**Background**

Builders of press brakes sell bending cells in which a robot takes blanks from pallets, feeds them to the back gauge and follows the bend. They want to buy a six-axis robot arm on a low floor track, with a vacuum gripper, and fit it to their own machines and control cabinets. We expect to sell 120 a year.

**Goals**

- Carry 50 kg at the tool flange, gripper included, with its centre 100 mm ahead of the flange.
- Reach 2.3 m from the base's turning axis to the wrist's centre, all the way round the base.
- Travel 1.3 m along the press in 2 s.
- Hold a flat 8 kg blank at 2.5 m/s², and keep it held through a stop.
- Repeat within ±0.15 mm at the flange.

**Constraints**

- Tool flange: ISO 9409-1-100-6-M8, since buyers also fit their own grippers.
- The arm stands at most 200 mm above the floor, to reach low pallets. Track and carriage fit 2.9 x 0.8 m; cables may go on to a floor duct at one end.
- Complete mass: at most 1,250 kg.
- The buyer's cabinet gives 200 V servo power and 24 V; the shop gives air at 6 bar. The floor is C20/25 concrete.
- Two-shift work in oil mist and scale: IP54, and IP65 at the wrist.
- A runaway at top speed must end at a positive limit on the track and on the arm's three main axes.
- Wearing parts of the track can be changed without lifting the arm off.
- Cost to make: €45,000.

We machine, grind, weld, bend sheet, paint and assemble. Foundries, forges, moulders, extruders, gear cutters, heat treaters, platers and electronics firms supply us, as do the usual dealers in drives and guides.

## Design

**What each joint has to hold**

An arm that reaches 2.3 m only when straight is useless there, so I make it longer: 300 mm from the base's axis to the shoulder, an 870 mm lower arm, and a forearm of 1,400 mm set 205 mm above the elbow. The wrist's centre reaches 300 + 870 + √(1,400² + 205²) = 2,585 mm.

The worst case is the arm stretched out level. The elbow, J3, holds 490 N x 1.69 m = 830 Nm of payload. By estimate, a 25 kg wrist adds 340 Nm, and forearm, shafts and elbow 315 Nm: about 1,490 Nm. The shoulder, J2, holds about 3,400 Nm. The base's bearing sees that plus some 320 kg at 300 mm, or 4.3 kNm of tilt.

**A deck under 200 mm**

The track could be a welded frame or a plate. With 80 mm box section the deck would come to 220 mm, and the frame would need a long milling job that the cost aim can't carry. So the bed is a 25 mm ground plate, laser-cut and drilled in a jig, on 18 levelling feet and 12 anchors. Two size 35 profile rails lie against dowels.

The drive sets the rest of the height. Its 100 mm gearbox hangs between bed and carriage plate, so 50 mm risers stand on the runner blocks and the plate has a 3 mm relief. The deck comes to 165 mm. The blocks are 315 mm apart lengthwise and 426 mm across. With the arm stretched over a corner, the tilt puts √((4.3 / 0.63)² + (4.3 / 0.852)²) = 8.5 kN on the worst block, up or down, and about twice that in fast moves. Four M8 screws hold each block.

A 19-tooth pinion of module 3 runs on a rack. The 8 Nm motor and 10:1 gearbox give 8 x 10 x 0.8 / 0.0285 = 2.2 kN. With about 720 kg moving, that is 3.1 m/s². At 1.4 m/s the motor turns at 4,690 rpm, under its 5,000.

**Stopping a runaway carriage**

At 1.4 m/s, 720 kg carry 706 J, and 5.6 kN of peak thrust over a 49 mm stroke adds 274 J. With the rotor I estimate about 1,030 J. Two bought shock absorbers at each end take 1,240 J. At the rear their 26 kN goes into a 45 mm striker of S355.

**All the way round the base**

A fixed stop post takes a bite out of the circle. With a 32 mm pin on the turret at 228 mm radius, a 32 mm post would cost 16°. I use a lever that swings 18° to either side before it meets a post, so the turret makes its full turn. Peak torque puts about 25 kN on the lever. Cut from 15 mm S235, it should fold at about 40 kN, before pins or castings suffer, and is then renewed.

The J1 motor drives a hollow 34.86:1 reducer through gears of 22 and 78 teeth, 124:1 in all. It gives 1,960 Nm rated. Against about 900 kg m² with the arm stretched, that is 2.2 rad/s². The hollow centre takes the cables.

**A shoulder without a balancer**

A spring balancer would relieve J2. But a 36 Nm motor and a 129:1 reducer hold 36 x 129 x 0.8 = 3,700 Nm, more than the 3,400 needed, so a balancer would only add cost and service.

The lower arm hangs from one side, on the reducer's own bearings. It is a hollow ductile iron casting with 8 mm walls and cast stop lugs. At J2's stop, peak torque and weight give (9,000 + 3,400) / 0.248 = 50 kN, which goes through a steel block and two 40 mm posts into the turret.

**Weight out of the forearm**

J3 has 15 x 129 x 0.8, just over 1,540 Nm, for its 1,490, so every kilogram beyond the elbow counts. Elbow, forearm and wrist are cast in A356. The forearm's tube alone holds 2.4 million mm³ of metal; in iron with the same walls it would be 10 kg heavier and ask another 73 Nm, more than is left.

Motors at the wrist would be simpler to drive. But even at the 2.3 m limit, the two for J5 and J6, 5.3 kg each and 1.1 m out, ask 115 Nm of J3, as much as 8 kg of payload. Their cables would also have to turn with J4. So all three motors sit over the elbow and drive three concentric splined tubes. The tubes are drawn steel with broached sleeves welded on, which avoids long bored shafts.

Bending the wrist with the load ahead takes 490 x 0.275 = 135 Nm. J4 gives 235 Nm and J5 220 Nm; J6 has 200 Nm for loads off its axis. J5 and J6 are driven through mitre gears, set by shims.

**Holding the sheet**

Six 63 mm bellows cups on a slotted aluminium beam hold about 540 N at 0.7 bar of vacuum. With a friction of 0.5, the 8 kg blank asks 8 x (9.81 + 2.5 / 0.5) = 118 N lying level, and 8 x (9.81 + 2.5) / 0.5 = 197 N if a bend leaves it upright. Leaning by 63° it asks the most, 8 x √5 x (9.81 + 2.5) = 220 N. Cups of 50 mm would hold 340 N, only 1.5 times that, and the trade asks 2 for a swung load. By their area the 63 mm cups hold 340 x (63 / 50)² = 540 N, or 2.45 times. Check valves in the ejector keep the vacuum during a stop.

**Made 120 times a year**

At this volume a casting pattern pays and a die does not. Base, turret, arm, elbow, forearm and wrist are sand castings, with draft and machining allowance on their seats. The base is grey iron, as its stop posts stand 45 mm deep in solid metal. The hood, motor guard and cable shelf are laser-cut and bent, without tools. Gears are 16MnCr5, cut soft and carburised, with enough play for the distortion. Reducers, motors, rails, bearings and seals are bought.

**Cables that twist**

The harness rises through J1 in a sleeve of 70 mm bore. Half a turn is spread over 380 mm: 180 / 0.38 = 474° per metre. The thickest wire bears 600, but only loose, so the wires have no common jacket. Gripper air and signals go outside, over the forearm. The track's bundle loops toward the floor duct.

**Building it and getting back in**

The track comes first, then the carriage with its drive. Base, J1 reducer and turret are joined upside down on a bench and lowered on. J2 and the lower arm follow, then the elbow with its four motors, the forearm, tubes, wrist and gripper. The track drive hangs from screws clear of the base, so it comes off or is reset with slotted shims while the arm stands.

**Check against the brief**

- Payload: J4 and J5 meet it by estimate. J2 has only about 9% in hand and J3 3%, so both are to be tested.
- Reach: met, 2,585 mm. Full circle: met, ±180°.
- Travel: met, 1,500 mm. 1.3 m takes 1.3 / 1.4 + 1.4 / 2.5 = 1.5 s at the blank's limit, with the arm drawn in.
- Blank: met by estimate, with 4.6 times the force needed lying level and 2.45 times at the worst lean. With a friction of 0.4 instead of 0.5 the worst lean asks 8 x √(1 + 1 / 0.4²) x (9.81 + 2.5) = 265 N, and the cups still hold twice that. Friction on oily sheet and holding through a stop: to be tested.
- Repeatability: to be tested. The rack's mesh has 0.12 mm of play, so positions are approached from one side.
- Flange pattern: met, with six M8 on a 100 mm circle, a 63 mm pilot and an 8 mm pin hole. Deck: met, 165 mm. Floor space: met with the present carriage, 2.57 x 0.70 m, or 2.63 m long with the buffers pressed in.
- Mass: met by estimate, 1,100 kg.
- Cabinet supplies and air: met, with 200 V motors, 24 V brakes and valves, and 6 bar air. Floor: the hold of the bonded anchors in C20/25 is to be tested.
- IP54, IP65 and two-shift life: to be tested. IP54 is missed at the base as drawn: the cable sleeve's mouth opens upward, and its bore leads down into the room of the bare backup board and the backs of the sockets. It needs a boot that lets the cables twist.
- Runaway: on the track the buffers take the energy by estimate; what a stop at nearly 3 g does to a stretched arm is to be tested. Square to the track, that arm's 4.3 kNm of tilt becomes over 12 kNm about J1, against 4.9 of peak torque, so the buffers need a longer stroke, or J1 has to be shown to bear being forced round. Missed at J1: its lever folds, but a stretched arm at 175°/s has 900 x 3.05² / 2 = 4,200 J. Peak torque takes 25 of the lever's 40 kN, so that asks 4,200 / 15 = 280 mm of bending, more than so short a lever can give. Missed at J2 and J3: their stops take peak torque and slow run-ins, not a crash at speed, and rely on the controller's limits. All three axes need shock absorbers or crush pieces for the energy at top speed; their stroke has to be worked out and may cost J2 and J3 some range.
- Track service: missed for the rails and the two front runner blocks, which need the arm lifted off. The front blocks must move clear of the base, and the carriage needs jacking points that bear it and hold it down, arm and all, while blocks and rails slide out; the longer carriage has to be fitted into the 2.9 m. The drive meets it; the rack and the rear blocks are to be tested.
- Cost: not costed; the sum against €45,000 is due before release. The plate bed, the castings and the missing balancer serve it.

One more weak spot: an emergency stop may ask twice the J1 bearing's 8,820 Nm tilt rating. The controller keeps normal moves under it by lowering speed with reach and load; what such a stop does to the bearing is to be tested. First its moment has to be worked out against the bearing's momentary rating; if it is higher, the stop must be gentler or the reducer larger.

To the buyer: the model that follows still has the arm's plain stops, front blocks under the base, no jacking points and an open cable sleeve. We'll release it only when all four are changed.

design.py (build123d, millimetres) builds the pieces and their assembly, and ends with product, the parts list, where each made piece names the folder of its shop programs. Its other words: bodies: what moves as one, the first standing still; joins: how the copies of a body hold; joints: a tree, each at 0 in the pose drawn; stops: copies that meet at the end of a range; couples: gears, screws, belts and cables; followers: pushed along until they touch; order: each copy with the way it comes from, and how far; show: about six seconds of the product at work; stands: false if it is held, hung or bolted down; mounted: what a wall, door or bench holds; pushed: stays until it is moved on; yearly: how many are made in a year; spec: the ratings, loads, sizes and flows of such a product; drives: what moves each axis; tools: tool points with their payload; harnesses: wires and cables with their ends, holds and runs, cut to length; tolerances: datums, sizes and fits that matter, by piece. Part 1 of 5:

FILE: design.py
"""Six-axis press brake tending robot on a low floor track, with a vacuum gripper."""
import math
from collections import namedtuple
from functools import cache

from build123d import *


X, Y, Z = Vector(1, 0, 0), Vector(0, 1, 0), Vector(0, 0, 1)
ORIGIN, DRILL_POINT = Vector(0, 0, 0), 140

# Like holes: their mouths, the way out of the metal, size, depth and kind (through, countersunk, tap, tap through, ream, seat, face); sink is a counterbore (d, depth), tip the drill's angle.
Holes = namedtuple("Holes", "points way d depth kind sink tip", defaults=("through", None, DRILL_POINT))
Gear = namedtuple("Gear", "module teeth start end play")
# A turned piece: steps (d, z of the end) outside and inside, listed along z from start.
Turned = namedtuple("Turned", "start outside inside", defaults=((),))
# Bent sheet: thickness, and the corners (y, z) of its middle plane; the bends run along x.
Folded = namedtuple("Folded", "thickness corners")
# A bearing that is pressed on both rings has the wider clearance C3, which its fits close
Bearing = namedtuple("Bearing", "code bore outside width grams suffix", defaults=("2RS C3",))
Servo = namedtuple("Servo", "size length flange pilot circle screw shaft reach key encoder cap seal")
Reducer = namedtuple("Reducer", "outside flange pilot back body output face rear bore seal")
Circlip = namedtuple("Circlip", "seat groove width thickness rim")
Casting = namedtuple("Casting", "outside room")
# A stop block is part of a ring: its radii, the angles of its ends, and its thickness. A pad stands in a notch of each end, at that radius and height.
Stop = namedtuple("Stop", "ring span thickness pad radius height")
Pad = namedtuple("Pad", "d length proud thread stud")
# A pair of locating pins: size, how deep they are pressed in, and the lands and play of the diamond one's head.
Pins = namedtuple("Pins", "d length depth land play")


def polar(radius, angle):
    return radius * math.cos(math.radians(angle)), radius * math.sin(math.radians(angle))


def leaning(angle, rise):
    """The way out of a cone about z: toward that angle, and so many degrees up."""
    out, height = polar(1, rise)
    return Vector(*polar(out, angle), height)


def shoulder(piece, step=-1):
    """Where that step of a turned piece ends."""
    return piece.outside[step][1]


def spots(centre, way, offsets):
    """Points on the face square to way; an offset counts along the two other axes in the order x, y, z."""
    u, v = [axis for axis in (X, Y, Z) if abs(axis.dot(way)) < 0.5]
    return [Vector(centre) + u * a + v * b for a, b in offsets]


def circle(d, count, start=0.0):
    return [polar(d / 2, start + 360 * k / count) for k in range(count)]


def corners(a, b):
    return [(a, b), (-a, b), (-a, -b), (a, -b)]


def clusters(start, *rows):
    """Three like groups of bolts, one for each post of a reducer's carrier; a row is (radius, angles)."""
    return [polar(radius, start + 120 * k + angle) for k in range(3) for radius, angles in rows for angle in angles]


def holes(centre, way, offsets, *sizes, **words):
    return Holes(spots(centre, way, offsets), way, *sizes, **words)


def seat(centre, way, d, depth):
    return Holes([Vector(centre)], way, d, depth, "seat" if depth else "face")


def zero_hole(centre, way, radius):
    """One of the two reamed holes beside a joint: a two-pin gauge enters both only with the axis at zero"""
    return Holes([Vector(centre) + way * radius], way, 4, 5, "ream", tip=118)


def sunk(seats, d, depth, kind="tap"):
    """Holes in the floors of seats."""
    return Holes([p - seats.way * seats.depth for p in seats.points], seats.way, d, depth, kind)


# ---- Axes: J7 is the track, J1 to J6 the arm
DECK, SHOULDER_OUT, SHOULDER_UP = 165, 300, 565
ARM, ELBOW_UP, FOREARM, HAND = 870, 205, 1400, 175
POSE = SWIVEL, LEAN, NOD, ROLL, BEND, _ = 15, -36, 31, 108, -103, 0  # J1 to J6, from their zero marks

# ---- Shop standards
DRAFT, STOCK, LEAD_IN, EDGE = 1.5, 3, 0.8, 0.5
SLOPE = math.tan(math.radians(DRAFT))
EDGE_BREAK = 0.3  # on cut edges that a hand meets: drawn on large plates and sheets, cut by the programs of the castings; small pieces are tumbled
PLAY, TIGHT = 0.04, 0.01  # pilots h7 in H7; bearing seats k5, and N7 where the outer ring turns
# Play of a mesh, half off each mate. Teeth are cut soft and carburised: it takes up 0.1% of growth, the ovality from the quench and the float of the pilots.
J1_PLAY, WRIST_PLAY, CROSS_PLAY, MITRE_PLAY, RACK_PLAY = 0.24, 0.16, 0.12, 0.12, 0.12
LARGE_FIT, MIDDLE_FIT, SMALL_FIT = 0.08, 0.06, 0.03  # play of the splines, which get no case; with the meshes it is 0.2 arcmin at J1, 1.5 at J5 and 3.4 at J6
LAND = 0.1  # a seal's ground land is so much under the bearing's seat, and the spline's tips twice that, so that bearing and lip pass unharmed
PITCH = {3: 0.5, 4: 0.7, 5: 0.8, 6: 1.0, 8: 1.25, 10: 1.5, 12: 1.75, 16: 2.0, 20: 2.5}
TAP_DRILL = {3: 2.5, 4: 3.3, 5: 4.2, 6: 5.0, 8: 6.8, 10: 8.5, 12: 10.2, 16: 14.0, 20: 17.5}
CLEAR = {3: 3.4, 4: 4.5, 5: 5.5, 6: 6.6, 8: 9, 10: 11, 12: 13.5, 16: 17.5, 20: 22}
CAP_HEAD = {3: (5.5, 2.5), 4: (7, 3), 5: (8.5, 4), 6: (10, 5), 8: (13, 6), 10: (16, 8), 12: (18, 10), 16: (24, 14), 20: (30, 17)}  # ISO 4762: head, key
WASHER = {8: (16, 8.4, 1.6), 12: (24, 13, 2.5), 20: (37, 21, 3)}  # ISO 7089
KEYWAY = {5: 2.3, 6: 2.8, 8: 3.3, 10: 3.3}  # DIN 6885: depth in the hub
SUNK_HEAD = 2.24  # ISO 10642: a head is 2.24 diameters across

# ---- Bought drive units
# Flanges, pilots and shafts are those of their catalogue class
LARGE_SERVO = Servo(174, 250, 18, 114.3, 200, 12, 35, 62, 10, 96, 42, 130)
MEDIUM_SERVO = Servo(130, 186, 14, 110, 145, 8, 24, 42, 8, 84, 30, 120)
SMALL_SERVO = Servo(100, 176, 10, 80, 100, 6, 16, 35, 5, 80, 34, 87)  # IEC 60072 flange FF100
TRACK_SERVO = Servo(100, 190, 10, 80, 100, 6, 19, 35, 6, 80, 30, None)  # IEC 60072 flange FF100; its gearbox is sealed in itself
PILOT_HEIGHT, SHAFT_SHOULDER, SOCKET_HEIGHT, WRIST_INPUT = 4, 6, 14, (-9, 22.5)
CORD, SEAL_SET = 2, 2.7  # a reducer has its O-ring on the pilot; a motor's lies in a groove of the face under its flange
GROOVE_WIDTH, GROOVE_DEPTH = 3, 1.5  # O-rings in faces are squeezed 25%
J1_REDUCER = Reducer(347, 28, 284, 27, 64, 250, 75, 22, 100, 152)  # hollow, RV-200C size
J2_REDUCER = Reducer(370, 35, 320, 45, 44, 280, 62, 62, 52, 144)  # RV-450E size
J3_REDUCER = Reducer(280, 25, 236, 30, 34, 204, 47, 45, 40, 110)  # RV-160E size
J4_REDUCER = Reducer(181, 14, 150, 18, 28, 140, 36, 16, 54, 92)  # hollow, RV-27C size
WRIST_REDUCER = Reducer(136, 12, 113, 5, 34, 100, 41, 4, 24, 71)  # J5 and J6
J1_RATIO, MAIN_RATIO, J4_RATIO, WRIST_RATIO, TRACK_RATIO = 34.86, 129, 36.57, 35, 10
J1_CASE, J1_CARRIER = circle(316, 16, 11.25), clusters(60, (98, (-20, 0, 20)))  # bolt patterns of case and output
J2_CASE, J2_CARRIER = circle(348, 24, 7.5), clusters(30, (112, (-24, -8, 8, 24)), (84, (-20, 0, 20)))
J3_CASE, J3_CARRIER = circle(260, 12, 15), clusters(30, (88, (-24, -8, 8, 24)), (65, (-20, 0, 20)))
J4_CASE, J4_CARRIER = circle(166, 12, 15), [polar(62, side + a) for side in (90, 270) for a in (-22.5, -7.5, 7.5, 22.5)]
WRIST_CASE, WRIST_CARRIER = circle(124, 8, 22.5), 84
WRIST_THROUGH, WRIST_TAPPED = circle(WRIST_CARRIER, 6), circle(WRIST_CARRIER, 6, 30)
B6902, B6807, B6908 = Bearing("6902", 15, 28, 7, 17), Bearing("6807", 35, 47, 7, 29), Bearing("6908", 40, 62, 12, 110)
B6900, B6810, B6820 = Bearing("6900", 10, 22, 6, 10, "2RS"), Bearing("6810", 50, 65, 7, 52), Bearing("6820", 100, 125, 13, 310)
CLIP_15, CLIP_40 = Circlip(15, 14.3, 1.1, 1, 19), Circlip(40, 37.5, 1.85, 1.75, 46)  # DIN 471
CLIP_28, CLIP_62 = Circlip(28, 29.4, 1.3, 1.2, 24), Circlip(62, 65, 2.15, 2, 54)  # DIN 472

# ---- Cable clamps and glands
ARM_BUNDLE, BASE_BUNDLE, HOLDER_HEIGHT, HOLDER_FOOT, HOLDER_BOLTS = 30, 37, 34, 10, [(-40, 0), (40, 0)]  # bundles of the arm, after and before the turret's motors branch off; the slack of their cloth cover is left out
GLAND_SIZE, GLAND_FLANGE, GLAND_LENGTH, GLAND_BOLTS = 84, 8, 26, corners(33, 33)
SLEEVE, DRESS, BRANCH, DRESS_HEIGHT, CLAMP_HEIGHT, BRANCH_HEIGHT = 48, 31, 23, 28, 45, 55

# ---- Track
TRACK_START, TRACK_END, BED_HALF, BED_UNDER, BED_TOP = -357, 2137, 343, 10, 35
RAIL_Y, RAIL_LENGTH, RAIL_WIDTH, RAIL_HEIGHT, RAIL_PITCH, RAIL_SINK = 213, 2470, 34, 29, 80, 12  # size 35 profile rail
TRACK_MIDDLE = (TRACK_START + TRACK_END) / 2
RAIL_XS = [RAIL_PITCH * k for k in range(-15, 16)]
BLOCK_LENGTH, BLOCK_WIDTH, BLOCK_HEIGHT, BLOCK_BOLTS = 112, 70, 55, corners(25, 25)
BLOCKS = [(x, y) for x in (-55, 260) for y in (-RAIL_Y, RAIL_Y)]
RAIL_CAP = (14, 0, 3.5)  # flush in each screw's counterbore, so that the wipers run on a closed rail
NIPPLE_REACH, NIPPLE_OFFSET = 135, 16  # each block is greased from its end of the carriage
FOOT_Y, FOOT_PITCH = 303, 300
RACK_MODULE, RACK_TEETH, RACK_SIZE, RACK_Y = 3, 178, 30, 160  # the rack lies beside the far rail
RACK_PITCH = math.pi * RACK_MODULE
RACK_LENGTH = RACK_TEETH * RACK_PITCH
STRIP, STRIP_HALF, STRIP_ROW = 5, 34, 24  # the rack lifts out on its strip, which a row of screws on either side draws flat on the bed
RACK_HEIGHT = RACK_SIZE - STRIP
TRACK_PINION = Gear(RACK_MODULE, 19, 0, 30, RACK_PLAY)  # hard on a tempered rack: the flanks bear 540 MPa at rated thrust and 860 at its peak
DRIVE = Vector(520, 120, BED_TOP + RACK_SIZE - RACK_MODULE + RACK_MODULE * TRACK_PINION.teeth / 2)  # the gearbox's flange
RACK_X = DRIVE.X + 62 * RACK_PITCH
RACK_TAPS = holes(ORIGIN, -Z, [(200 * k, 0) for k in range(-4, 5)], 8, 13, "tap")
RACK_PIN = holes(ORIGIN, -Z, [(100, 0)], 10, 10, "ream")  # one dowel takes the drive's thrust into the bed, and leaves the rack's length free
STRIP_PIN = RACK_PIN._replace(depth=STRIP + 3)
STRIP_HOLES = holes(Z * STRIP, Z, [(p.X, side * STRIP_ROW) for side in (-1, 1) for p in RACK_TAPS.points], CLEAR[5], STRIP, "countersunk", (SUNK_HEAD * 5, 0))
STOP_SIZE, STOP_XS = (36, 96, 40), (TRACK_START + 20, TRACK_END - 20)
STOP_HOLES = holes(Z * STOP_SIZE[2], Z, corners(9, 38), CLEAR[8], STOP_SIZE[2])
BED = BED_TOP - BED_UNDER
BED_RAIL_TAPS = holes((TRACK_MIDDLE, 0, BED_TOP), Z, [(x, y) for y in (-RAIL_Y, RAIL_Y) for x in RAIL_XS], 8, BED, "tap through")
RAIL_PIN, RAIL_PIN_DEPTH = 8, 10  # each rail is pushed against a row of dowels, all reamed in one jig
BED_RAIL_PINS = holes((TRACK_MIDDLE, RAIL_WIDTH / 2 + RAIL_PIN / 2, BED_TOP), Z, [(x, y) for y in (-RAIL_Y, RAIL_Y) for x in RAIL_XS[::3]], RAIL_PIN, RAIL_PIN_DEPTH, "ream")
BED_RACK_PIN = holes(Z * BED_TOP, Z, [(RACK_X + p.X, RACK_Y) for p in RACK_PIN.points], RACK_PIN.d, 11, "ream")
TRAVEL, J7_ZERO = (-170, 1330), (100, 238)  # the controller's range; at zero a gauge pin drops through the carriage into the bed
BED_ZERO = holes(Z * BED_TOP, Z, [J7_ZERO], 6, 10, "ream")
SWITCH, SWITCH_X, SWITCH_Y, SWITCH_GAP, DOG = (12, 26, 56), 646, -174, 3, (70, 20, 6)  # the overtravel switch meets a dog 2 beyond each end of the range
DOG_XS = [SWITCH_X + end + side * (2 + DOG[0] / 2) for end, side in zip(TRAVEL, (-1, 1))]
DOG_HOLES = holes(Z * DOG[2], Z, [(-22, 0), (22, 0)], CLEAR[5], DOG[2], "countersunk", (SUNK_HEAD * 5, 0))
BED_DOG_TAPS = holes(Z * BED_TOP, Z, [(x + p.X, SWITCH_Y) for x in DOG_XS for p in DOG_HOLES.points], 5, 10, "tap")
BED_FOOT_TAPS = holes(Z * BED_TOP, Z, [(FOOT_PITCH * k, y) for y in (-FOOT_Y, FOOT_Y) for k in range(-1, 8)], 16, BED, "tap through")
BED_ANCHORS = holes(Z * BED_TOP, Z, [(FOOT_PITCH * (k + 0.5), y) for y in (-FOOT_Y, FOOT_Y) for k in (-1, 1, 2, 3, 5, 6)], CLEAR[16], BED)
BED_RACK_HOLES = holes(Z * BED_TOP, Z, [(RACK_X + p.X, RACK_Y) for p in RACK_TAPS.points], 15, BED)
BED_STRIP_TAPS = holes(Z * BED_TOP, Z, [(RACK_X + p.X, RACK_Y + p.Y) for p in STRIP_HOLES.points], 5, 10, "tap")
BED_EARTH_TAP = holes(X * TRACK_END, X, [(180, BED_UNDER + BED / 2)], 6, 12, "tap")
BED_STOP_TAPS = holes(Z * BED_TOP, Z, [(x + p.X, p.Y) for x in STOP_XS for p in STOP_HOLES.points], 8, BED, "tap through")
BED_LIFT_TAPS = holes(Z * BED_TOP, Z, [(x, y) for x in (590, 1360) for y in (-100, 100)], 16, BED, "tap through")
COVER_XS, COVER_SCREW_Z = [TRACK_MIDDLE + 612 * k for k in range(-2, 3)], 22
BED_COVER_TAPS = [holes((0, side * BED_HALF, COVER_SCREW_Z), Y * side, [(TRACK_MIDDLE + side * (TRACK_MIDDLE - x), 0) for x in COVER_XS], 6, 13, "tap") for side in (-1, 1)]
TRACK_COVER = Folded(3, [(-BED_HALF - 1.5, BED_UNDER), (-BED_HALF - 1.5, 108), (-252, 141)])
COVER_END, COVER_SLOT = 3, 9  # the middle screw places a cover; the others stand in slots that their heads hide

# ---- Carriage
CARRIAGE, CARRIAGE_FRONT, CARRIAGE_REAR, CARRIAGE_HALF = 25, -235, 440, 248
RISER = (80, BLOCK_WIDTH, DECK - CARRIAGE - BED_TOP - BLOCK_HEIGHT)
RISER_HOLES = holes(Z * RISER[2], Z, BLOCK_BOLTS, CLEAR[8], RISER[2])
SMALL_PIN = Pins(8, 16, 8, 1.5, 0.03)  # its diamond pin takes up 0.08 either way
RISER_LIP, RISER_PINS = (6, 6), holes(Z * RISER[2], Z, [(-25, 0), (25, 0)], SMALL_PIN.d, 9, "ream")  # a block lies against its riser's lip; each riser of the far rail has a dowel and a diamond pin
BASE_BOLTS, BASE_PINS = corners(182, 174), [(-204, -140), (-204, 140)]  # M20 bolts and pins of the base
BASE_PIN = Pins(12, 30, 15, 2.5, 0.04)  # a dowel and a diamond pin, which takes up 0.09 either way in their distance
BRACKET, BRACKET_END, SIDE_Y = 20, 595, -212
DRIVE_XS, SIDE_XS = (435, 460, 580), (335, 380, 425)  # the hanger screws lie clear of the base, so the drive is reset or comes off with the robot in place
SHIM, SHIM_END = 1, 15  # slotted shims over both brackets are chosen to set the pinion's backlash
BRACKET_TOP, BRACKET_LOW, OVER_RAIL = DECK - CARRIAGE - SHIM, 42, BED_TOP + RAIL_HEIGHT + 4
BRACKET_YS = (DRIVE.Y + BRACKET / 2, SIDE_Y + BRACKET / 2)
BRACKET_OUTLINE, SIDE_OUTLINE = ([(BRACKET_END, BRACKET_TOP), (x, BRACKET_TOP), (x, 100), (x + run, low), (BRACKET_END, low)]
                                 for x, run, low in ((DRIVE_XS[0] - SHIM_END, 40, BRACKET_LOW), (SIDE_XS[0] - SHIM_END, 80, OVER_RAIL)))
HORN_YS = (DRIVE.Y - 6, RACK_Y + 22)  # the drive hangs from a horn of the plate, which is relieved over the gearbox
CARRIAGE_OUTLINE = [(CARRIAGE_FRONT, -CARRIAGE_HALF, 15), (CARRIAGE_REAR, -CARRIAGE_HALF, 15), (CARRIAGE_REAR, HORN_YS[0], 8), (BRACKET_END, HORN_YS[0], 8),
                    (BRACKET_END, HORN_YS[1], 8), (CARRIAGE_REAR, CARRIAGE_HALF, 15), (CARRIAGE_FRONT, CARRIAGE_HALF, 15)]
GEARBOX_RELIEF = ((DRIVE.X - 56, DRIVE.X + 56), (HORN_YS[0] - 14, DRIVE.Y + 2), (DECK - CARRIAGE, DECK - CARRIAGE + 3))
GEARBOX, GEARBOX_LENGTH, GEARBOX_PILOT, GEARBOX_SHAFT, GEARBOX_KEY, GEARBOX_BOLTS = 100, 84, 68, 22, 6, corners(37, 37)
# Two safety shock absorbers at each end take 1,240 J; 720 kg at 1.4 m/s, the rotor and full thrust over the stroke bring 1,030 J, which is 26 kN on the stop.
STRIKER, STRIKER_X, STRIKER_Z, BUFFER_YS = 45, 10, 62, (-24, 24)  # that bends the rear striker to 180 MPa beside a thread
BUFFER_THREAD, BUFFER_PITCH, BUFFER_BODY, BUFFER_LENGTH, BUFFER_SET = 33, 1.5, 108, 189, 66  # screwed in so far, they meet the stops 6 beyond the range
STRIKER_BOLTS, STRIKER_TOP, STRIKER_EAR = [(y, z) for y, zs in zip(BRACKET_YS, ((-4, 24), (24, 52))) for z in zs], 42, (24, 70)
PINION_ROOM, PINION_GUARD_WALL, PINION_GUARD_EAR, PINION_GUARD_BOLTS = (35, 50), 4, 5, [(-52, 12), (52, 12)]
BRACKET_BORE = seat(DRIVE, -Y, GEARBOX_PILOT, BRACKET)
HANGER_TAPS = [holes((0, y, BRACKET_TOP), Z, [(x, 0) for x in xs], 10, 19, "tap") for y, xs in zip(BRACKET_YS, (DRIVE_XS, SIDE_XS))]
STRIKER_TAPS = [holes((BRACKET_END, 0, STRIKER_Z), X, bolts, 10, 19, "tap") for bolts in (STRIKER_BOLTS[:2], STRIKER_BOLTS[2:])]
PINION_GUARD_TAPS = holes(DRIVE + Y * BRACKET, Y, PINION_GUARD_BOLTS, 5, 9, "tap")
BRACKET_HOLES = [holes(DRIVE + Y * BRACKET, Y, GEARBOX_BOLTS, CLEAR[8], BRACKET, sink=(15, 9)), PINION_GUARD_TAPS, HANGER_TAPS[0], STRIKER_TAPS[0]]
STRIKER_LOW = BED_TOP + 4
REAR_STRIKER = [(DRIVE.Y + BRACKET, BRACKET_LOW - STRIKER_Z), (DRIVE.Y + BRACKET, STRIKER_TOP), (SIDE_Y + STRIKER_EAR[0], STRIKER_TOP, 8),
                (SIDE_Y + STRIKER_EAR[0], STRIKER_EAR[1]), (SIDE_Y, STRIKER_EAR[1]), (SIDE_Y, OVER_RAIL - STRIKER_Z),
                (-190, OVER_RAIL - STRIKER_Z, 20), (-140, STRIKER_LOW - STRIKER_Z), (70, STRIKER_LOW - STRIKER_Z), (100, BRACKET_LOW - STRIKER_Z)]
REAR_STRIKER_HOLES = [holes(X * STRIKER, X, STRIKER_BOLTS, CLEAR[10], STRIKER), holes(X * STRIKER, X, [(y, 0) for y in BUFFER_YS], BUFFER_THREAD, STRIKER, "tap through"),
                      holes((STRIKER / 2, 0, STRIKER_TOP), Z, [(0, -18), (0, 22)], 8, 17, "tap"), holes(X * STRIKER, X, [(SWITCH_Y, 14), (SWITCH_Y, 30)], 4, 10, "tap")]
TOW_ARM, TOW_ARM_OUTLINE = 6, [(0, -30, 4), (100, -30, 8), (108, -66, 6), (146, -66, 6), (146, 36, 6), (0, 36, 4)]
TOW_HOLDER = Vector(127, -15, STRIKER_TOP + TOW_ARM)
TOW_ARM_TAPS = holes(TOW_HOLDER, Z, [(0, y) for y, _ in HOLDER_BOLTS], 6, TOW_ARM, "tap through")
FRONT_STRIKER = ((-30, 30), (-50, 50), (STRIKER_LOW, DECK - CARRIAGE))
FRONT_STRIKER_HOLES = [holes(Z * (DECK - CARRIAGE), Z, corners(18, 36), 10, 19, "tap"),
                       holes((FRONT_STRIKER[0][0], 0, STRIKER_Z), -X, [(y, 0) for y in BUFFER_YS], BUFFER_THREAD, 2 * FRONT_STRIKER[0][1], "tap through")]
CARRIAGE_BLOCK_HOLES = holes(Z * DECK, Z, [(x + a, y + b) for x, y in BLOCKS for a, b in BLOCK_BOLTS], CLEAR[8], CARRIAGE, sink=(15, 14.5))
HANGER_BOLTS = [(p.X, p.Y) for taps in HANGER_TAPS for p in taps.points] + [(STRIKER_X + p.X, p.Y) for p in FRONT_STRIKER_HOLES[0].points]
CARRIAGE_HANGER_HOLES = holes(Z * DECK, Z, HANGER_BOLTS, CLEAR[10], CARRIAGE, sink=(18, 11))
LUBRICATOR_TAP = holes(Z * DECK, Z, [(578, RACK_Y)], 10, CARRIAGE, "tap through")  # an oil cartridge above feeds a brush on the rack below
CARRIAGE_PINS = holes(Z * (DECK - CARRIAGE), -Z, [(x + p.X, y) for x, y in BLOCKS[1::2] for p in RISER_PINS.points], RISER_PINS.d, 9, "ream")
CARRIAGE_HOLES = [CARRIAGE_BLOCK_HOLES, CARRIAGE_HANGER_HOLES, holes(Z * DECK, Z, BASE_BOLTS, 20, CARRIAGE, "tap through"), holes(Z * DECK, Z, BASE_PINS, BASE_PIN.d, BASE_PIN.depth, "ream"),
                  LUBRICATOR_TAP, CARRIAGE_PINS, holes(Z * DECK, Z, [J7_ZERO], BED_ZERO.d, CARRIAGE + 3, "ream")]
TRACK_PINION_BLANK, PINION_WASHER = Turned(0, [(63, 30)], [(GEARBOX_SHAFT, 30)]), (36, CLEAR[8], 5)
BLOCK_TAPS = holes(Z * BLOCK_HEIGHT, Z, BLOCK_BOLTS, 8, 12, "tap")
BLOCK_PORT = holes(X * (BLOCK_LENGTH / 2), X, [(0, 43)], 6, 8, "tap")
GEARBOX_SHOULDER = RACK_Y - RACK_SIZE / 2 - DRIVE.Y
GEARBOX_TAPS = holes(ORIGIN, Z, GEARBOX_BOLTS, 8, 14, "tap through")
GEARBOX_MOTOR_TAPS = holes(Z * -GEARBOX_LENGTH, -Z, circle(TRACK_SERVO.circle, 4, 45), 6, 14, "tap through")
GEARBOX_END_TAP = Holes([Z * (GEARBOX_SHOULDER + 29)], Z, 8, 19, "tap")

# ---- Base: z from its underside, x to the rear
BASE_PARTING, FOOT_TOP, BASE_CEILING, BOX_REAR, BOX_HALF, BOX_TOP = 20, 42, 185, 410, 190, 260
J1_FLANGE = 290
J1_OUTPUT = J1_FLANGE - J1_REDUCER.face
BASE_FOOT = [(175, 173, 45), (118, 196, 22), (60, 60, 20), (198, 116, 22)]  # outlines are circles (u, v, radius), counter-clockwise
BASE_COLUMN = [(0, -STOCK), (203, -STOCK), (204, BASE_PARTING), (203, FOOT_TOP, 8), (199, 58, 20), (193, 286, 3), (0, 286)]  # turned outlines are corners (radius, height, fillet)
BASE_WELL = [(0, 223), (135, 223), (137, 208, 4), (180, 208, 6), (183, 286), (0, 286)]  # the J1 reducer stands in it
BASE_NECK = [(315, 110, 15), (150, 110, 15), (150, -110, 15), (315, -110, 15)]
BASE_BOX = [(421, BOX_HALF - 12, 12), (319, BOX_HALF - 16, 16), (319, 16 - BOX_HALF, 16), (421, 12 - BOX_HALF, 12)]
BASE_ROOM = [(0, -40), (176, -40), (177, 14, 4), (190, 24, 6), (184, BASE_CEILING - 2, 14), (44, BASE_CEILING - 2), (44, 223), (42, 260), (0, 260)]  # cored cable room
BASE_POCKETS = [((150, 340), (-108, 108), (32, 176)), ((208, 340), (-108, 108), (32, 238)), ((380, 470), (-165, 165), (42, 238))]  # cable way to the connectors
BOX_WALL, BOX_SIDE = 12, (Z * SLOPE - Y).normalized()
BOX_ROOM = [(354 + x, y, 8) for x, y in corners(30, BOX_HALF - BOX_WALL - 8)]
LEVER_X, LEVER_PAD, LEVER, LEVER_SWING = 340, 264, 15, 18  # the J1 stop gives way, so that the turret makes a full turn
# Stop pins stand in bored seats, and their screws only keep them in. J1's peak torque is 25 kN on the lever's nose, 37 on a post and 12 on the pivot.
# In a crash the lever folds first, at 40 kN, and is then renewed; that is 59 kN on a post, which stands deep in solid iron.
LEVER_HUB, LEVER_TAIL, LEVER_HEEL, LEVER_NOSE, LEVER_TIP, LEVER_REST = 32, 62, 20, 125, 12, 75
STOP_PIN, STOP_SEAT, POST, POST_SEAT, STOP_GRIP = 32, 30, 40, 45, 44  # a screw's head bears so far above its seat's floor
LEVER_OUTLINE = [(-LEVER_NOSE, 0, LEVER_TIP), (0, 0, LEVER_HUB), (LEVER_TAIL, 0, LEVER_HEEL), (0, 0, LEVER_HUB)]
LEVER_PIVOT, STOP_BUSH, LEVER_POST = (Turned(-depth, steps, [(CLEAR[8], STOP_GRIP - depth), (15, steps[-1][1])]) for depth, steps in (
    (STOP_SEAT, [(STOP_PIN - PLAY, LEVER + 0.5), (42, LEVER + 7)]), (STOP_SEAT, [(STOP_PIN - PLAY, 24)]), (POST_SEAT, [(POST - PLAY, LEVER + 2)])))
LEVER_TAPER = (LEVER_HUB - LEVER_TIP) / LEVER_NOSE
POST_PLACE = -Vector(*polar(LEVER_REST, LEVER_SWING)) - Vector(*polar(LEVER_HUB - LEVER_TAPER * LEVER_REST + POST / 2, LEVER_SWING + math.degrees(math.acos(LEVER_TAPER))))
LEVER_PAD_XS, LEVER_PAD_HALF = (222, 408), 114
LEVER_ROOFS = [(xs, (-116, 116), (LEVER_PAD - depth - 14, BOX_TOP)) for xs, depth in (((252, 374), STOP_SEAT), ((200, 310), POST_SEAT))]  # the roof is solid under pivot and posts
PLATE_MIDDLE = Vector(BOX_REAR, 0, 140)
PLATE_BOLTS = [(y, z) for z in (109, -109) for y in (-150, 0, 150)]
SLEEVE_BOLTS, SLEEVE_FLANGE, SLEEVE_PILOT, SLEEVE_SEAL_Z = circle(116, 4), 15, 96, BASE_CEILING + 4
SLEEVE_BORE, SLEEVE_TOP, BUSH_SEAT, BUSH_DEPTH = 70, 398, 74, 12
BASE_FOOT_HOLES = holes(Z * FOOT_TOP, Z, BASE_BOLTS, CLEAR[20], FOOT_TOP, sink=(40, 3))
BASE_PIN_HOLES = holes(ORIGIN, -Z, BASE_PINS, BASE_PIN.d, 17, "ream")
BASE_FOOT_TAPS, BASE_KNOCK_OUTS = holes(Z * FOOT_TOP, Z, corners(130, 196), 12, 20, "tap"), holes(Z * FOOT_TOP, Z, BASE_PINS, 8, FOOT_TOP - BASE_PIN_HOLES.depth)  # for transport eyes, and for a drift
BASE_CARRIER_HOLES = holes(Z * (BASE_CEILING - 2), -Z, J1_CARRIER, CLEAR[16], 32, sink=(27, 2))
BASE_SLEEVE_TAPS = holes(Z * BASE_CEILING, -Z, SLEEVE_BOLTS, 6, 13, "tap")
BASE_LEVER_SEATS = [seat((LEVER_X, 0, LEVER_PAD), Z, STOP_PIN, STOP_SEAT), holes((LEVER_X, 0, LEVER_PAD), Z, [(POST_PLACE.X, side * POST_PLACE.Y) for side in (1, -1)], POST, POST_SEAT, "seat")]
BASE_LEVER_TAPS = [sunk(seats, 8, LEVER_PAD - seats.depth - roof[2][0], "tap through") for seats, roof in zip(BASE_LEVER_SEATS, LEVER_ROOFS)]
BASE_PORT = holes(Y * -196.5, -Y, [(0, 164)], 10, 13, "tap through")  # the harness is greased through it
BASE_CLAMP_TAP = Holes([Vector(225, 0, BASE_PARTING)], -Z, 8, BOX_WALL, "tap through")  # a hand reaches the harness clamp through the connector window
DRAIN_WAY = Vector(*polar(1, 120))  # outlet of the J1 grease, from under the reducer
BASE_DRAIN = [Holes([DRAIN_WAY * 195.5 + Z * 198.5], DRAIN_WAY, *sizes) for sizes in ((16, 14, "tap"), (12, 154))]
J1_ZERO_WAY = Vector(*polar(1, 45))
BASE_ZERO = zero_hole(Z * 272, J1_ZERO_WAY, 193.5)
BASE_PLATE_TAPS = holes(PLATE_MIDDLE, X, PLATE_BOLTS, 6, 14, "tap")
*AIR_INLETS, TYPE_PLATE_MIDDLE = [Vector(x, SLOPE * (z - BASE_PARTING) - BOX_HALF, z) for x, z in ((340, 212), (369, 212), (362, 97))]
BASE_AIR_HOLES = Holes(AIR_INLETS, BOX_SIDE, 16.5, BOX_WALL + 1)
BASE_EARTH_TAP = Holes([Vector(345, SLOPE * (50 - BASE_PARTING) - BOX_HALF, 50)], BOX_SIDE, 6, BOX_WALL + 1, "tap through")
BASE_SEATS = [seat(Z * (J1_OUTPUT + 5), Z, 276, 0), seat(Z * (J1_OUTPUT + 5), Z, J1_REDUCER.output, 5), seat(Z * BASE_CEILING, -Z, 138, 0), seat(Z * BASE_CEILING, -Z, SLEEVE_PILOT, 9)]
CABLE_SLEEVE = Turned(BASE_CEILING - SLEEVE_FLANGE, [(132, BASE_CEILING), (SLEEVE_PILOT - PLAY, SLEEVE_SEAL_Z - 1.5), (SLEEVE_PILOT - 1.7 * CORD, SLEEVE_SEAL_Z + 1.5),
                                                     (SLEEVE_PILOT - PLAY, BASE_CEILING + 8), (80, SLEEVE_TOP)],
                      [(BUSH_SEAT, BASE_CEILING - SLEEVE_FLANGE + BUSH_DEPTH), (SLEEVE_BORE, SLEEVE_TOP - BUSH_DEPTH), (BUSH_SEAT, SLEEVE_TOP)])
SLEEVE_HOLES = [holes(Z * CABLE_SLEEVE.start, -Z, SLEEVE_BOLTS, CLEAR[6], SLEEVE_FLANGE)]
SLEEVE_BUSH = [(SLEEVE_BORE / 2, 0.5 - BUSH_DEPTH), (BUSH_SEAT / 2, 0.5 - BUSH_DEPTH), (BUSH_SEAT / 2, 0), (41.5, 0), (41.5, 6, 1), (SLEEVE_BORE / 2, 6, 5)]  # a round nylon lip in each mouth of the sleeve

# ---- Connector plate: x across, y up, z out of the base
PLATE, PLATE_SIZE = 4, (366, 238)
GASKET, GASKET_WINDOW, PLATE_SPACER = 6, (330, 196), (12, 6.4, 4)  # spacers leave the foam squeezed by a third
SOCKETS, SOCKET_CUTOUT, SOCKET_BOLTS = [(54 * k - 20, 25) for k in range(4)], (36, 86), corners(16, 51.5)  # size 16 B bulkhead housings, on 32 x 103: J1 and J2, J3 to J6, encoders, tool
PLUG_GLAND, TYPE_PLATE = Vector(0, -67, 56), (88, 52, 1)
BATTERY, BATTERY_CUTOUT, BATTERY_BOLTS = (-105, -42), (80, 80), corners(46, 46)  # cells for the encoders
BOARD, BOARD_SIZE, BOARD_BOLTS, STANDOFF = (-90, 45), (90, 50, 1.6), corners(40, 20), 10
EARTH_STUD, SOCKET_FRONT, SOCKET_BACK, BATTERY_DEPTH, UNION = (-35, -80), 28, 12, 56, (-24, 14)
EARTH_WASHER, EARTH_NUT, EARTH_LUG = 0.7, 5.2, 1.5
EARTH_STACK = [k * (EARTH_WASHER + EARTH_NUT + EARTH_LUG) for k in range(3)]  # each lug lies between two nuts
PLATE_HOLES = [holes(Z * PLATE, Z, [(x + a, y + b) for x, y in SOCKETS for a, b in SOCKET_BOLTS] + [(BATTERY[0] + a, BATTERY[1] + b) for a, b in BATTERY_BOLTS], 4, PLATE, "tap through"),
               holes((*BOARD, PLATE), Z, BOARD_BOLTS, 4.2, PLATE)]
HOOD, HOOD_HALF = Folded(3, [(1.5, 121), (1.5, 92), (170, 89), (174, 69)]), 202

# ---- Turret: x forward, y to the arm's side, z from the base's underside
TURRET_TOP, J1_MOTOR, J2_FACE, J2_MOTOR_FACE, TURRET_PARTING = 385, Vector(0, -150, 400), 150, -2, 8
SHOULDER = Vector(SHOULDER_OUT, 0, SHOULDER_UP)
TURRET_DISC = [(0, J1_FLANGE - STOCK), (206, J1_FLANGE - STOCK), (206, 320, 8), (194, 338, 8), (190, TURRET_TOP, 16), (72, TURRET_TOP, 4), (66, 398), (0, 398)]
TURRET_GEAR_ROOM = [(0, 250), (138, 250), (138, 324), (174, 332, 6), (174, 369, 10), (76, 369), (72, 363), (42, 363), (42, 440), (0, 440)]  # grease room of the J1 gears
TURRET_CHEEK = [(300, 565, 172), (92, 520, 36), (84, 356, 30), (215, 332, 42), (300, 400, 50)]
TURRET_RING = [(0, 70), (168, 70), (188, 100, 10), (186, J2_FACE + STOCK), (0, J2_FACE + STOCK)]
TURRET_J2_ROOM = [(0, -60), (51, -60), (53, 8), (53, 26), (118, 26), (126, 18), (154, 18, 12), (154, 200), (0, 200)]  # grease room of the J2 reducer
TURRET_POCKETS = [([(250, 560, 100), (92, 520, 20), (90, 418, 18), (250, 418, 18)], 70), ([(270, 450, 20), (212, 450, 20), (214, 342, 22), (268, 385, 22)], 68)]
TURRET_WALL, TURRET_WALL_Y = [(110, 515, 10), (-84, 512, 12), (-116, 468, 10), (-116, 362, 10), (110, 362, 10)], (122, 138)
# Lugs of the lower arm meet a stop's pads square on, 2 degrees past the range. A pad takes a run-in at jog speed; squeezed by a quarter, it leaves the rest to the steel beside it.
J2_STOP = Stop((190, 259), (-151.5, -73.5), 45, Pad(40, 40, 10, 8, 16), 214, 25)
J2_POSTS, POST_IN_BLOCK = [polar(222, sum(J2_STOP.span) / 2 + side * 22) for side in (-1, 1)], 16
J1_PIN, HOLDER_ANGLE, HOLDER_BOSS, HOLDER_Z, SHELF_PAD = Vector(228, 0, J1_FLANGE), 160, 218, 342, Vector(-45, 214, 338)
HOLDER_WAY = Vector(*polar(1, HOLDER_ANGLE))
J1_SEAL, J1_SEAL_Z, J1_BEARING_Z = (80, 100, 10), 380, 364  # lip seal on the cable sleeve, and the centre gear's upper bearing
TURRET_CASE_TAPS = holes(Z * J1_FLANGE, -Z, J1_CASE, 12, 24, "tap")
TURRET_PIN_SEAT = seat(J1_PIN, -Z, STOP_PIN, STOP_SEAT)
TURRET_PIN_TAP = sunk(TURRET_PIN_SEAT, 8, 14)
TURRET_J1_MOTOR_TAPS = holes(J1_MOTOR, Z, circle(LARGE_SERVO.circle, 4, 45), 12, 20, "tap")
TURRET_J2_TAPS = holes(SHOULDER + Y * J2_FACE, Y, J2_CASE, 12, 24, "tap")
STOP_BOSS, TURRET_STOP_SEATS = 64, holes(SHOULDER + Y * J2_FACE, Y, J2_POSTS, POST, 40, "seat")  # two hollow posts dowel the block
TURRET_STOP_TAPS = sunk(TURRET_STOP_SEATS, 16, 30)
J2_BLOCK_SEATS = holes(ORIGIN, -Z, [(x, -y) for x, y in J2_POSTS], POST, POST_IN_BLOCK, "seat")
J2_BLOCK_HOLES = Holes(J2_BLOCK_SEATS.points, -Z, CLEAR[16], J2_STOP.thickness)
TURRET_SPARE_TAP = Holes([Vector(*polar(200.8, 135), 328)], leaning(135, 34), 8, 12, "tap")  # for a clip of the user's cables
J2_ZERO_WAY = X.rotate(Axis.Y, 15)
TURRET_ZEROS = [zero_hole(Z * 304, -J1_ZERO_WAY, 206), zero_hole(SHOULDER + Y * 138, J2_ZERO_WAY, 187)]
TURRET_SHELF_TAPS = holes(SHELF_PAD, Y, [(-25, 0), (25, 0)], 8, 14, "tap")
TURRET_J2_MOTOR_TAPS = holes(SHOULDER + Y * J2_MOTOR_FACE, -Y, circle(LARGE_SERVO.circle, 4, 45), 12, 20, "tap")
TURRET_GUARD_TAPS = holes((-33, -244, 378), -Y, [(-22, 0), (22, 0)], 8, 16, "tap")
TURRET_HOLDER_TAPS = Holes([HOLDER_WAY * HOLDER_BOSS + Z * (HOLDER_Z + z) for z, _ in HOLDER_BOLTS], HOLDER_WAY, 6, 10, "tap")
TURRET_BRANCH_TAP = holes(Z * (TURRET_TOP + 8), Z, [(-110, -42)], 8, 14, "tap")
TURRET_GREASE = [holes(Z * TURRET_TOP, Z, [(-110, 40), (0, 100)], 10, 17, "tap through"), holes(SHOULDER + Y * J2_MOTOR_FACE, -Y, [(0, -105), (0, 105)], 10, 29, "tap through", (20, 2))]
TURRET_UNDER_SEATS = [seat(Z * J1_FLANGE, -Z, J1_REDUCER.pilot, 38), seat(Z * (J1_BEARING_Z - 1), -Z, B6820.outside - 3 * TIGHT, B6820.width + 1),
                      Holes([Z * (J1_BEARING_Z + B6820.width)], -Z, 119, 2), seat(Z * (J1_SEAL_Z - 1), -Z, J1_SEAL[1], J1_SEAL[2] + 1)]  # the shoulder bears on the outer ring only
TURRET_MOTOR_SEAT = seat(J1_MOTOR, Z, LARGE_SERVO.pilot, 6)
TURRET_J2_SEATS = [seat(SHOULDER + Y * J2_FACE, Y, J2_REDUCER.pilot, 48), seat(SHOULDER + Y * J2_MOTOR_FACE, -Y, 262, 0), seat(SHOULDER + Y * J2_MOTOR_FACE, -Y, LARGE_SERVO.pilot, 6)]
J1_PINION, J1_WHEEL, WHEEL_BOLTS = Gear(3, 22, 42, 68, J1_PLAY), Gear(3, 78, 0, 22, J1_PLAY), circle(124, 6)
J1_PINION_BLANK = Turned(SHAFT_SHOULDER, [(54, 42), (72, 68)], [(LARGE_SERVO.shaft, LARGE_SERVO.reach + 1), (45, 68)])
J1_CAP, J1_CAP_HOLE = (44, 6), Holes([Z * 6], Z, CLEAR[8], 6, "countersunk", (SUNK_HEAD * 8, 0))  # draws the pinion against the shaft's shoulder
J1_WHEEL_BLANK, J1_WHEEL_Z = Turned(0, [(240, 22)], [(100, 13), (190, 22)]), 334
J1_WHEEL_HOLES = holes(Z * 13, Z, WHEEL_BOLTS, CLEAR[8], 13)
CENTRE_GEAR_TAPS = holes(Z * (J1_FLANGE - J1_WHEEL_Z), -Z, WHEEL_BOLTS, 8, 14, "tap through")
STOP_POST = Turned(-TURRET_STOP_SEATS.depth, [(POST - PLAY, POST_IN_BLOCK - 0.5)], [(CLEAR[16], POST_IN_BLOCK - 0.5)])
GUARD, GUARD_X, GUARD_LEG, GUARD_EAR = Folded(6, [(-247, 358), (-247, 708), (-40, 708)]), (-106, 108), (-74, 8), 26
SHELF, SHELF_HOLDER = Folded(6, [(SHELF_PAD.Y + 3, 356), (SHELF_PAD.Y + 3, 303), (376, 303)]), Vector(SHELF_PAD.X, 318, 306)
SHELF_TAPS = holes(SHELF_HOLDER, Z, [(0, y) for y, _ in HOLDER_BOLTS], 6, SHELF.thickness, "tap through")

# ---- Lower arm: z from J2 to J3, y outward
ARM_PARTING, ARM_WALL = 236, 8  # the arm is hollow
ARM_ROWS = [(50, -140, 138, 204, 302), (150, -124, 122, 201, 304), (250, -108, 107, 189, 303), (350, -101, 103, 177, 299), (450, -100, 103, 170, 292),
            (550, -102, 104, 171, 282), (650, -111, 105, 182, 270), (750, -118, 106, 190, 260), (850, -116, 112, 192, 255)]  # z, rear, front, inner, outer
Hub = namedtuple("Hub", "z radius back face dish floor room")
J2_HUB, J3_HUB, J3_FACE = Hub(0, 162, 202, 310, 138, 264, 66), Hub(ARM, 132, 188, 262, 110, 240, 50), 150
ARM_CLAMPS, CLAMP_BOLTS, CLAMP_PLATE = [Vector(-4, 310, 232), Vector(-6, 279, 662)], corners(62, 24), (150, 72, 8)
ARM_WINDOWS = [Vector(0, 174, 345), Vector(0, 167, 545)]  # core holes
ARM_HOLLOW = (J2_HUB.dish, 672)
J2_LUGS, J2_LUG_RING, J2_LUG_TIP = [(66, 76), (104, 114)], (192, 259), 155  # angles about J2; each stands on a web through the arm
J2_WEBS = [[(side * x, z, 8) for x, z in ((48, 140), (140, 140), (140, 246), (68, 246))][::side] for side in (1, -1)]
J3_LUG, J3_LUG_RING, J3_LUG_TIP = (-96, -84), (144, 188), J2_LUG_TIP + STOCK  # the casting lies level on its three lugs
HUB_PAD, FLANK_PAD = ([(x + u, z + v, 5) for u, v in corners(*half)] for x, z, half in ((-15, 992, (30, 10)), (-115, 728, (10, 31))))  # seats for the mastering fixture
HUB_PAD_TAP = holes(Z * 1006.5, Z, [(-22, 215)], 8, 18, "tap")
ARM_NIPPLE_TAP = holes((0, J3_HUB.floor, ARM), Y, [polar(40, 240)], 10, 13, "tap through")
ARM_J2_HOLES = holes(Y * J2_HUB.floor, Y, J2_CARRIER, CLEAR[12], 52, sink=(20, 12))
ARM_J3_HOLES = holes((0, J3_HUB.floor, ARM), Y, J3_CARRIER, CLEAR[10], 43, sink=(18, 10))
ARM_CLAMP_TAPS = [holes(p, Y, CLAMP_BOLTS, 8, 15, "tap") for p in ARM_CLAMPS]
J3_ZERO_WAY = X.rotate(Axis.Y, -150)
ARM_ZEROS = [zero_hole(Y * 214, J2_ZERO_WAY, J2_HUB.radius - 1), zero_hole((0, 200, ARM), J3_ZERO_WAY, J3_HUB.radius - 1)]
ARM_GREASE = [Holes([Vector(0, hub.floor + 12, hub.z)], Y, 10, 24, "tap through") for hub in (J2_HUB, J3_HUB)]  # a key reaches the motor shaft's screw through each
ARM_SEATS = [seat(Y * J2_HUB.back, -Y, 376, 0), seat(Y * J2_HUB.back, -Y, J2_REDUCER.output, 10), seat((0, J3_HUB.back, ARM), -Y, 270, 0), seat((0, J3_HUB.back, ARM), -Y, J3_REDUCER.output, 9),
             seat((0, J3_LUG_TIP, ARM - sum(J3_LUG_RING) / 2), -Y, 64, 0), *[seat(p, -Y, d, depth) for p in ARM_WINDOWS for d, depth in ((96, 0), (68, 8))]]
CLAMP_PLATE_HOLES = [holes(Z * CLAMP_PLATE[2], Z, CLAMP_BOLTS, CLEAR[8], CLAMP_PLATE[2]), holes(Z * CLAMP_PLATE[2], Z, HOLDER_BOLTS, 6, CLAMP_PLATE[2], "tap through")]

# ---- Elbow housing: x along the forearm, from J3
ELBOW_PARTING, J3_MOTOR_FACE, MOTOR_FACE, CASE_REAR, CASE_FRONT = 110, 64, 150, 166, 305
ELBOW_DRUM = [(0, J3_MOTOR_FACE - STOCK), (96, J3_MOTOR_FACE - STOCK), (134, 86, 20), (174, 104, 4), (176, ELBOW_PARTING), (174, J3_FACE + STOCK), (0, J3_FACE + STOCK)]
ELBOW_J3_ROOM = [(0, 20), (51, 20), (51, 88), (100, 88, 8), (115, 110), (115, 200), (0, 200)]  # grease room of the J3 reducer
ELBOW_CHEEK = [(0, 0, 168), (160, -98, 60), (222, -45, 30), (232, 100, 30), (168, 112, 60)]
ELBOW_BOSS = [(280, 228, 14), (192, 228, 14), (192, 98, 14), (280, 98, 14)]
# A hollow haunch ties the gear case to the cheek: 3,500 Nm sideways turn the forearm's face by 2.5 mrad, at 45 MPa. Sections are by y
ELBOW_HAUNCH = {107: [(246, 125, 12), (184, 125, 12), (120, -80, 12), (228, -55, 12)], 10: [(241, 125, 12), (200, 125, 12), (200, 88, 12), (237, 96, 12)]}
HAUNCH_ROOM = {y: [(232, 120, 10), (rear, 120, 10), (heel, low, 10), (toe, low, 10)] for y, rear, heel, toe, low in ((118, 198, 158, 212, -36), (102, 198, 158, 212, -36), (52, 204, 190, 220, 52))}
ELBOW_LUGS = [[(*polar(radius, angle + turn), 8) for radius, turn in ((186, -half), (186, half), (160, half), (160, -half))] for angle, half in ((176, 5), (222, 13))]

CASE_OUTLINE = [(104, 93, 14), (-104, 93, 14), (-104, 0, 14), (-38, -111, 14), (38, -111, 14), (104, 0, 14)]  # about the forearm's axis
SNOUT_OUTLINE = [(66, 66, 14), (-66, 66, 14), (-70, 0, 14), (-66, -84, 14), (66, -84, 14), (70, 0, 14)]
WRIST_MOTORS = [(56, 42), (-56, 42), (0, -70)]  # J4, J5, J6
CASE_ROOM = [(56, 42, 36), (-56, 42, 36), (0, -70, 32)]  # gear room of the wrist motors
PINION_RELIEF = [(0, 200), (18, 200), (12, 268, 8), (0, 268)]  # cored on the motor's axis, 4 clear of the pinion's cap
CASE_BOLTS = [(0, 95)] + [(side * u, v) for side in (-1, 1) for u, v in ((106, 95), (106, 20), (68, -62), (48, -96))]
ELBOW_POCKETS = [((198, 272), (48, 132), (176, 228)), ((198, 262), (-86, -48), (182, 228))]
CASE_PINS, CASE_SEAL = [(50, 95), (-50, 95)], [(u, v, r + 7) for u, v, r in CASE_ROOM]
CASE_PIN = Pins(6, 18, 10, 1, 0.02)  # a dowel and a diamond pin, which takes up 0.06 either way in their distance
CASE_AXIS, PASSAGE, PASSAGE_BORE = Vector(CASE_REAR, 0, ELBOW_UP), Vector(250, J3_FACE, 140), 50
FOREARM_BOLTS, FOREARM_PILOT, FOREARM_PLAY, FOREARM_SEAL = corners(61, 61), 80, 0.1, 92
FOREARM_PIN, SHAFT_WAY = [(0, 58)], 33  # a dowel clocks the forearm; the cored way stays 5 clear of the J4 shaft
STOP_RING, STOP_ARC_SPAN, STOP_ARC = (145, 172), (4, 127), 5
J3_STOP = Stop((STOP_RING[0], 183), (5, 65), 25, Pad(24, 30, 7, 6, 10), sum(STOP_RING) / 2, 14)
BLOCK_BOLT_PLACES, BLOCK_PINS = ([polar(J3_STOP.radius, sum(J3_STOP.span) / 2 + side * angle) for side in (-1, 1)] for angle in (4.5, 13))  # two dowels take the blow
STOP_ARC_BOLTS = BLOCK_BOLT_PLACES, [polar(J3_STOP.radius, 118)]
STOP_ARC_HOLES = [holes(Z * STOP_ARC, Z, [(x, -y) for x, y in centres], CLEAR[d], STOP_ARC, *head)
                  for centres, d, *head in ((BLOCK_BOLT_PLACES, 12), (STOP_ARC_BOLTS[1], 6, "countersunk", (SUNK_HEAD * 6, 0)), (BLOCK_PINS, 16))]
STOP_BLOCK_HOLES = holes(Z * J3_STOP.thickness, Z, [(x, -y) for x, y in BLOCK_BOLT_PLACES], CLEAR[12], J3_STOP.thickness, sink=(20, 12))
STOP_BLOCK_PINS = holes(ORIGIN, -Z, [(x, -y) for x, y in BLOCK_PINS], 16, 16, "ream", tip=118)
ELBOW_BLOCK_PINS = holes(Y * J3_FACE, Y, BLOCK_PINS, STOP_BLOCK_PINS.d, 30, "ream")
ELBOW_ZERO = zero_hole(Y * 138, J3_ZERO_WAY, 175)
ELBOW_J3_TAPS = holes(Y * J3_FACE, Y, J3_CASE, 12, 28, "tap")
ELBOW_ARC_TAPS = [holes(Y * J3_FACE, Y, STOP_ARC_BOLTS[0], 12, 30, "tap"), holes(Y * J3_FACE, Y, STOP_ARC_BOLTS[1], 6, 13, "tap")]
ELBOW_GLAND_TAPS = holes(PASSAGE, Y, GLAND_BOLTS, 6, 13, "tap")
ELBOW_MOTOR_TAPS = holes(Y * J3_MOTOR_FACE, -Y, circle(MEDIUM_SERVO.circle, 4, 45), 8, 18, "tap")
ELBOW_CASE_HOLES = [holes(CASE_AXIS, -X, CASE_BOLTS, 8, 18, "tap"), holes(CASE_AXIS, -X, CASE_PINS, CASE_PIN.d, CASE_PIN.depth, "ream")]
ELBOW_FOREARM_TAPS = holes((CASE_FRONT, 0, ELBOW_UP), X, FOREARM_BOLTS, 12, 24, "tap")
ELBOW_FOREARM_PIN = holes((CASE_FRONT, 0, ELBOW_UP), X, FOREARM_PIN, 8, 13, "ream")
ELBOW_PANEL_TAPS = holes((200, -118, 250), -Y, [(0, -25), (0, 25)], 8, 16, "tap")
ELBOW_PADS = holes((262, 0, ELBOW_UP + 107), Z, [(0, -56), (0, 56)], 8, 14, "tap")  # for the user's equipment
ELBOW_GREASE = [holes((196, 0, ELBOW_UP + 107), Z, [(0, -26), (0, 26)], 10, 30, "tap through"), holes(Y * J3_MOTOR_FACE, -Y, [(0, -85)], 10, 25, "tap through")]
ELBOW_SEATS = [seat(Y * J3_FACE, Y, J3_REDUCER.pilot, 33), seat(Y * J3_MOTOR_FACE, -Y, 204, 0), seat(Y * J3_MOTOR_FACE, -Y, MEDIUM_SERVO.pilot, 6),
               seat((219, 0, ELBOW_UP), -X, B6810.outside - 2 * TIGHT, 17), seat((CASE_FRONT, 0, ELBOW_UP), X, FOREARM_PILOT, 8)]
# Lip seals (shaft, bore, width) part the gear case from the dry forearm, one behind the bearing of each shaft, with its lip toward the grease
OUTER_SEAL, MIDDLE_SEAL, INNER_SEAL, SEAL_GAP, SEAL_PRESS = (50, 60, 7), (35, 44, 7), (15, 25, 7), 1, 0.1
ELBOW_SEAL_SEAT = sunk(ELBOW_SEATS[3], OUTER_SEAL[1], OUTER_SEAL[2] + SEAL_GAP, "seat")
MOTOR_PLATE = CASE_REAR - MOTOR_FACE  # its own z runs along the forearm
MOTOR_PLATE_BOLTS = holes(ORIGIN, -Z, CASE_BOLTS, CLEAR[8], MOTOR_PLATE, sink=(14, 9))
MOTOR_PLATE_TAPS = holes(ORIGIN, -Z, [(u + a, v + b) for u, v in WRIST_MOTORS for a, b in circle(SMALL_SERVO.circle, 4, 45)], 6, 10, "tap")
MOTOR_PLATE_PINS = holes(Z * MOTOR_PLATE, Z, CASE_PINS, CASE_PIN.d, 9, "ream")
MOTOR_PLATE_SEATS = [holes(ORIGIN, -Z, WRIST_MOTORS, SMALL_SERVO.pilot, 5, "seat"), holes(Z * MOTOR_PLATE, Z, WRIST_MOTORS, 54, 11, "seat"), seat(Z * MOTOR_PLATE, Z, B6900.outside + 2 * TIGHT, 9)]
PRELOAD_SPRING = (21.6, 17, 0.3, 2.3)  # outside, inside, strip, height: the rear bearing floats on it, so the nested gears take up 1 of length either way
PANEL = Folded(5, [(-120.5, 30), (-120.5, 229), (-176, 229)])  # its x points down, its z along the forearm
PANEL_X, PANEL_Y, PANEL_PORTS, TIE_BAR = (-334, -210), -152, (316, 286, 256), (24, 184)

# ---- Wrist drive: three gear pairs and three concentric shafts; z is the elbow's x
WRIST_MODULE, PINION_TEETH, WHEEL_TEETH = 2, 23, 47
J4_WHEEL, J5_WHEEL, J6_WHEEL = (Gear(WRIST_MODULE, WHEEL_TEETH, z, z + 12, WRIST_PLAY) for z in (202, 186, 170))
J4_SPLINE, J5_SPLINE, J6_SPLINE = Gear(1, 48, 258, 278, LARGE_FIT), Gear(1, 30, 229, 247, MIDDLE_FIT), Gear(1, 13, 215, 230, SMALL_FIT)
J4_GEAR = Turned(202, [(98, 214), (55, 222), (50 + TIGHT, 236), (50 - LAND, 244), (45, 258), (50 - 2 * LAND, 278)], [(47 - TIGHT, 209), (MIDDLE_SEAL[1], 217), (40, 278)])
J5_GEAR = Turned(186, [(98, 198), (38, 202), (35 + TIGHT, 209), (35 - LAND, 217), (27, 229), (32, 247)], [(28 - TIGHT, 193), (INNER_SEAL[1], 201), (23, 247)])
J6_GEAR = Turned(159.5, [(10 + TIGHT, 165), (13, 170), (98, 182), (18, 186), (15 + TIGHT, 193), (15 - LAND, 206), (10, 215), (15 - 2 * LAND, 230)])
PINION_HUB, PINION_CAP, PINION_SCREWS = 32, (24, CLEAR[5], 4), (45, 30, 16)  # an end screw draws each pinion against its shaft's shoulder
BEVEL_MODULE, SMALL_BEVEL, LARGE_BEVEL, BEVEL_FACE = 3, 14, 20, 9  # mitre gears; their z counts from the cones' apex
MITRE_SPLINE, LONG_SPLINE, STUB_SPLINE, BEND_STUB = (Gear(1, 13, *ends, SMALL_FIT) for ends in ((74, 88), (138, 152), (46, 58), (90.5, 102.5)))
BEND_SPLINE = Gear(1, 30, 103, 121, MIDDLE_FIT)
GEAR_SHIM, MITRE_SHIM, PINION_SHIM = 0.5, (19, 15.1), (46, 40.1)  # the shim behind each head is chosen to set its mesh; the one under the circlip makes up the rest
SETTING_SHIM = (*MITRE_SHIM, 1.5)  # sets each driven mitre: its end screw draws it on this shim against its reducer's input
BEND_SEAL, MITRE_SEAL, SEAL_RACE = (40, 62, 7), (18, 24, 4), (18, 15, 16)  # lip seals of the mitre room; the inner one runs on a hardened ring
MITRE_SHAFT = Turned(24.5, [(18, 26.5), (15 + TIGHT, 65), (10, 74), (15, 88)])
LONG_MITRE = Turned(24.5, [(18, 26.5), (15 + TIGHT, 78), (15 - PLAY, 129), (10, 138), (15 - 2 * LAND, 152)])  # it stands out of the bend pinion, so that pliers reach its circlip
FLANGE_MITRE = Turned(24.5, [(20, 25.5), (15, 26.7), (10, 46), (15, 58)])
BEND_PINION = Turned(34, [(45, 39.5), (40 + TIGHT, 76), (40 - LAND, 88.5), (27, 103), (32, 121)], [(28 - TIGHT, 62), (MITRE_SEAL[1], 67), (21, 121)])
BEND_MITRE = Turned(33, [(53, 38), (50 + TIGHT, 45), (20, 70), (15, 71.2), (10, 90.5), (15, 102.5)])  # its bearing lies against the head, and floats in the housing
END_TAP, END_FLOAT = 12, 0.5
# A drive shaft is a plain tube with a sleeve welded to each end. From its mouth a sleeve has a pilot bore, the spline, which is broached right through and packed with paste, and the tube's seat.
Quill = namedtuple("Quill", "outside bore sleeve spline inset start end")  # start and end are the sleeves' mouths; the tube begins inset from them
J4_SLEEVE = Turned(0, [(56, 36)], [(50.4, 4), (46, 24.5), (52.1, 36)])
J5_SLEEVE = Turned(0, [(38.5, 34)], [(32.4, 4), (28, 22.5), (35.1, 34)])
J6_SLEEVE = Turned(0, [(22, 54), (20.9, 68)], [(15.4, 4), (11, 28), (16, 68)])
J4_FACE, J4_INPUT = 1190, Gear(1, 48, -62, -42, LARGE_FIT)
J4_QUILL = Quill(52, 46, J4_SLEEVE, J4_SPLINE, J4_SLEEVE.inside[1][1], J4_SPLINE.start - J4_SLEEVE.inside[0][1], J4_FACE + J4_INPUT.end + J4_SLEEVE.inside[0][1])
J5_QUILL = Quill(35, 29, J5_SLEEVE, J5_SPLINE, J5_SLEEVE.inside[1][1], J5_SPLINE.start - J5_SLEEVE.inside[0][1], FOREARM - BEND_SPLINE.start + J5_SLEEVE.inside[0][1])
MITRE_SPACER, BEND_SPACER = Turned(34, [(19, 55)], [(15.2, 55)]), Turned(52, [(45, 64)], [(40.2, 64)])
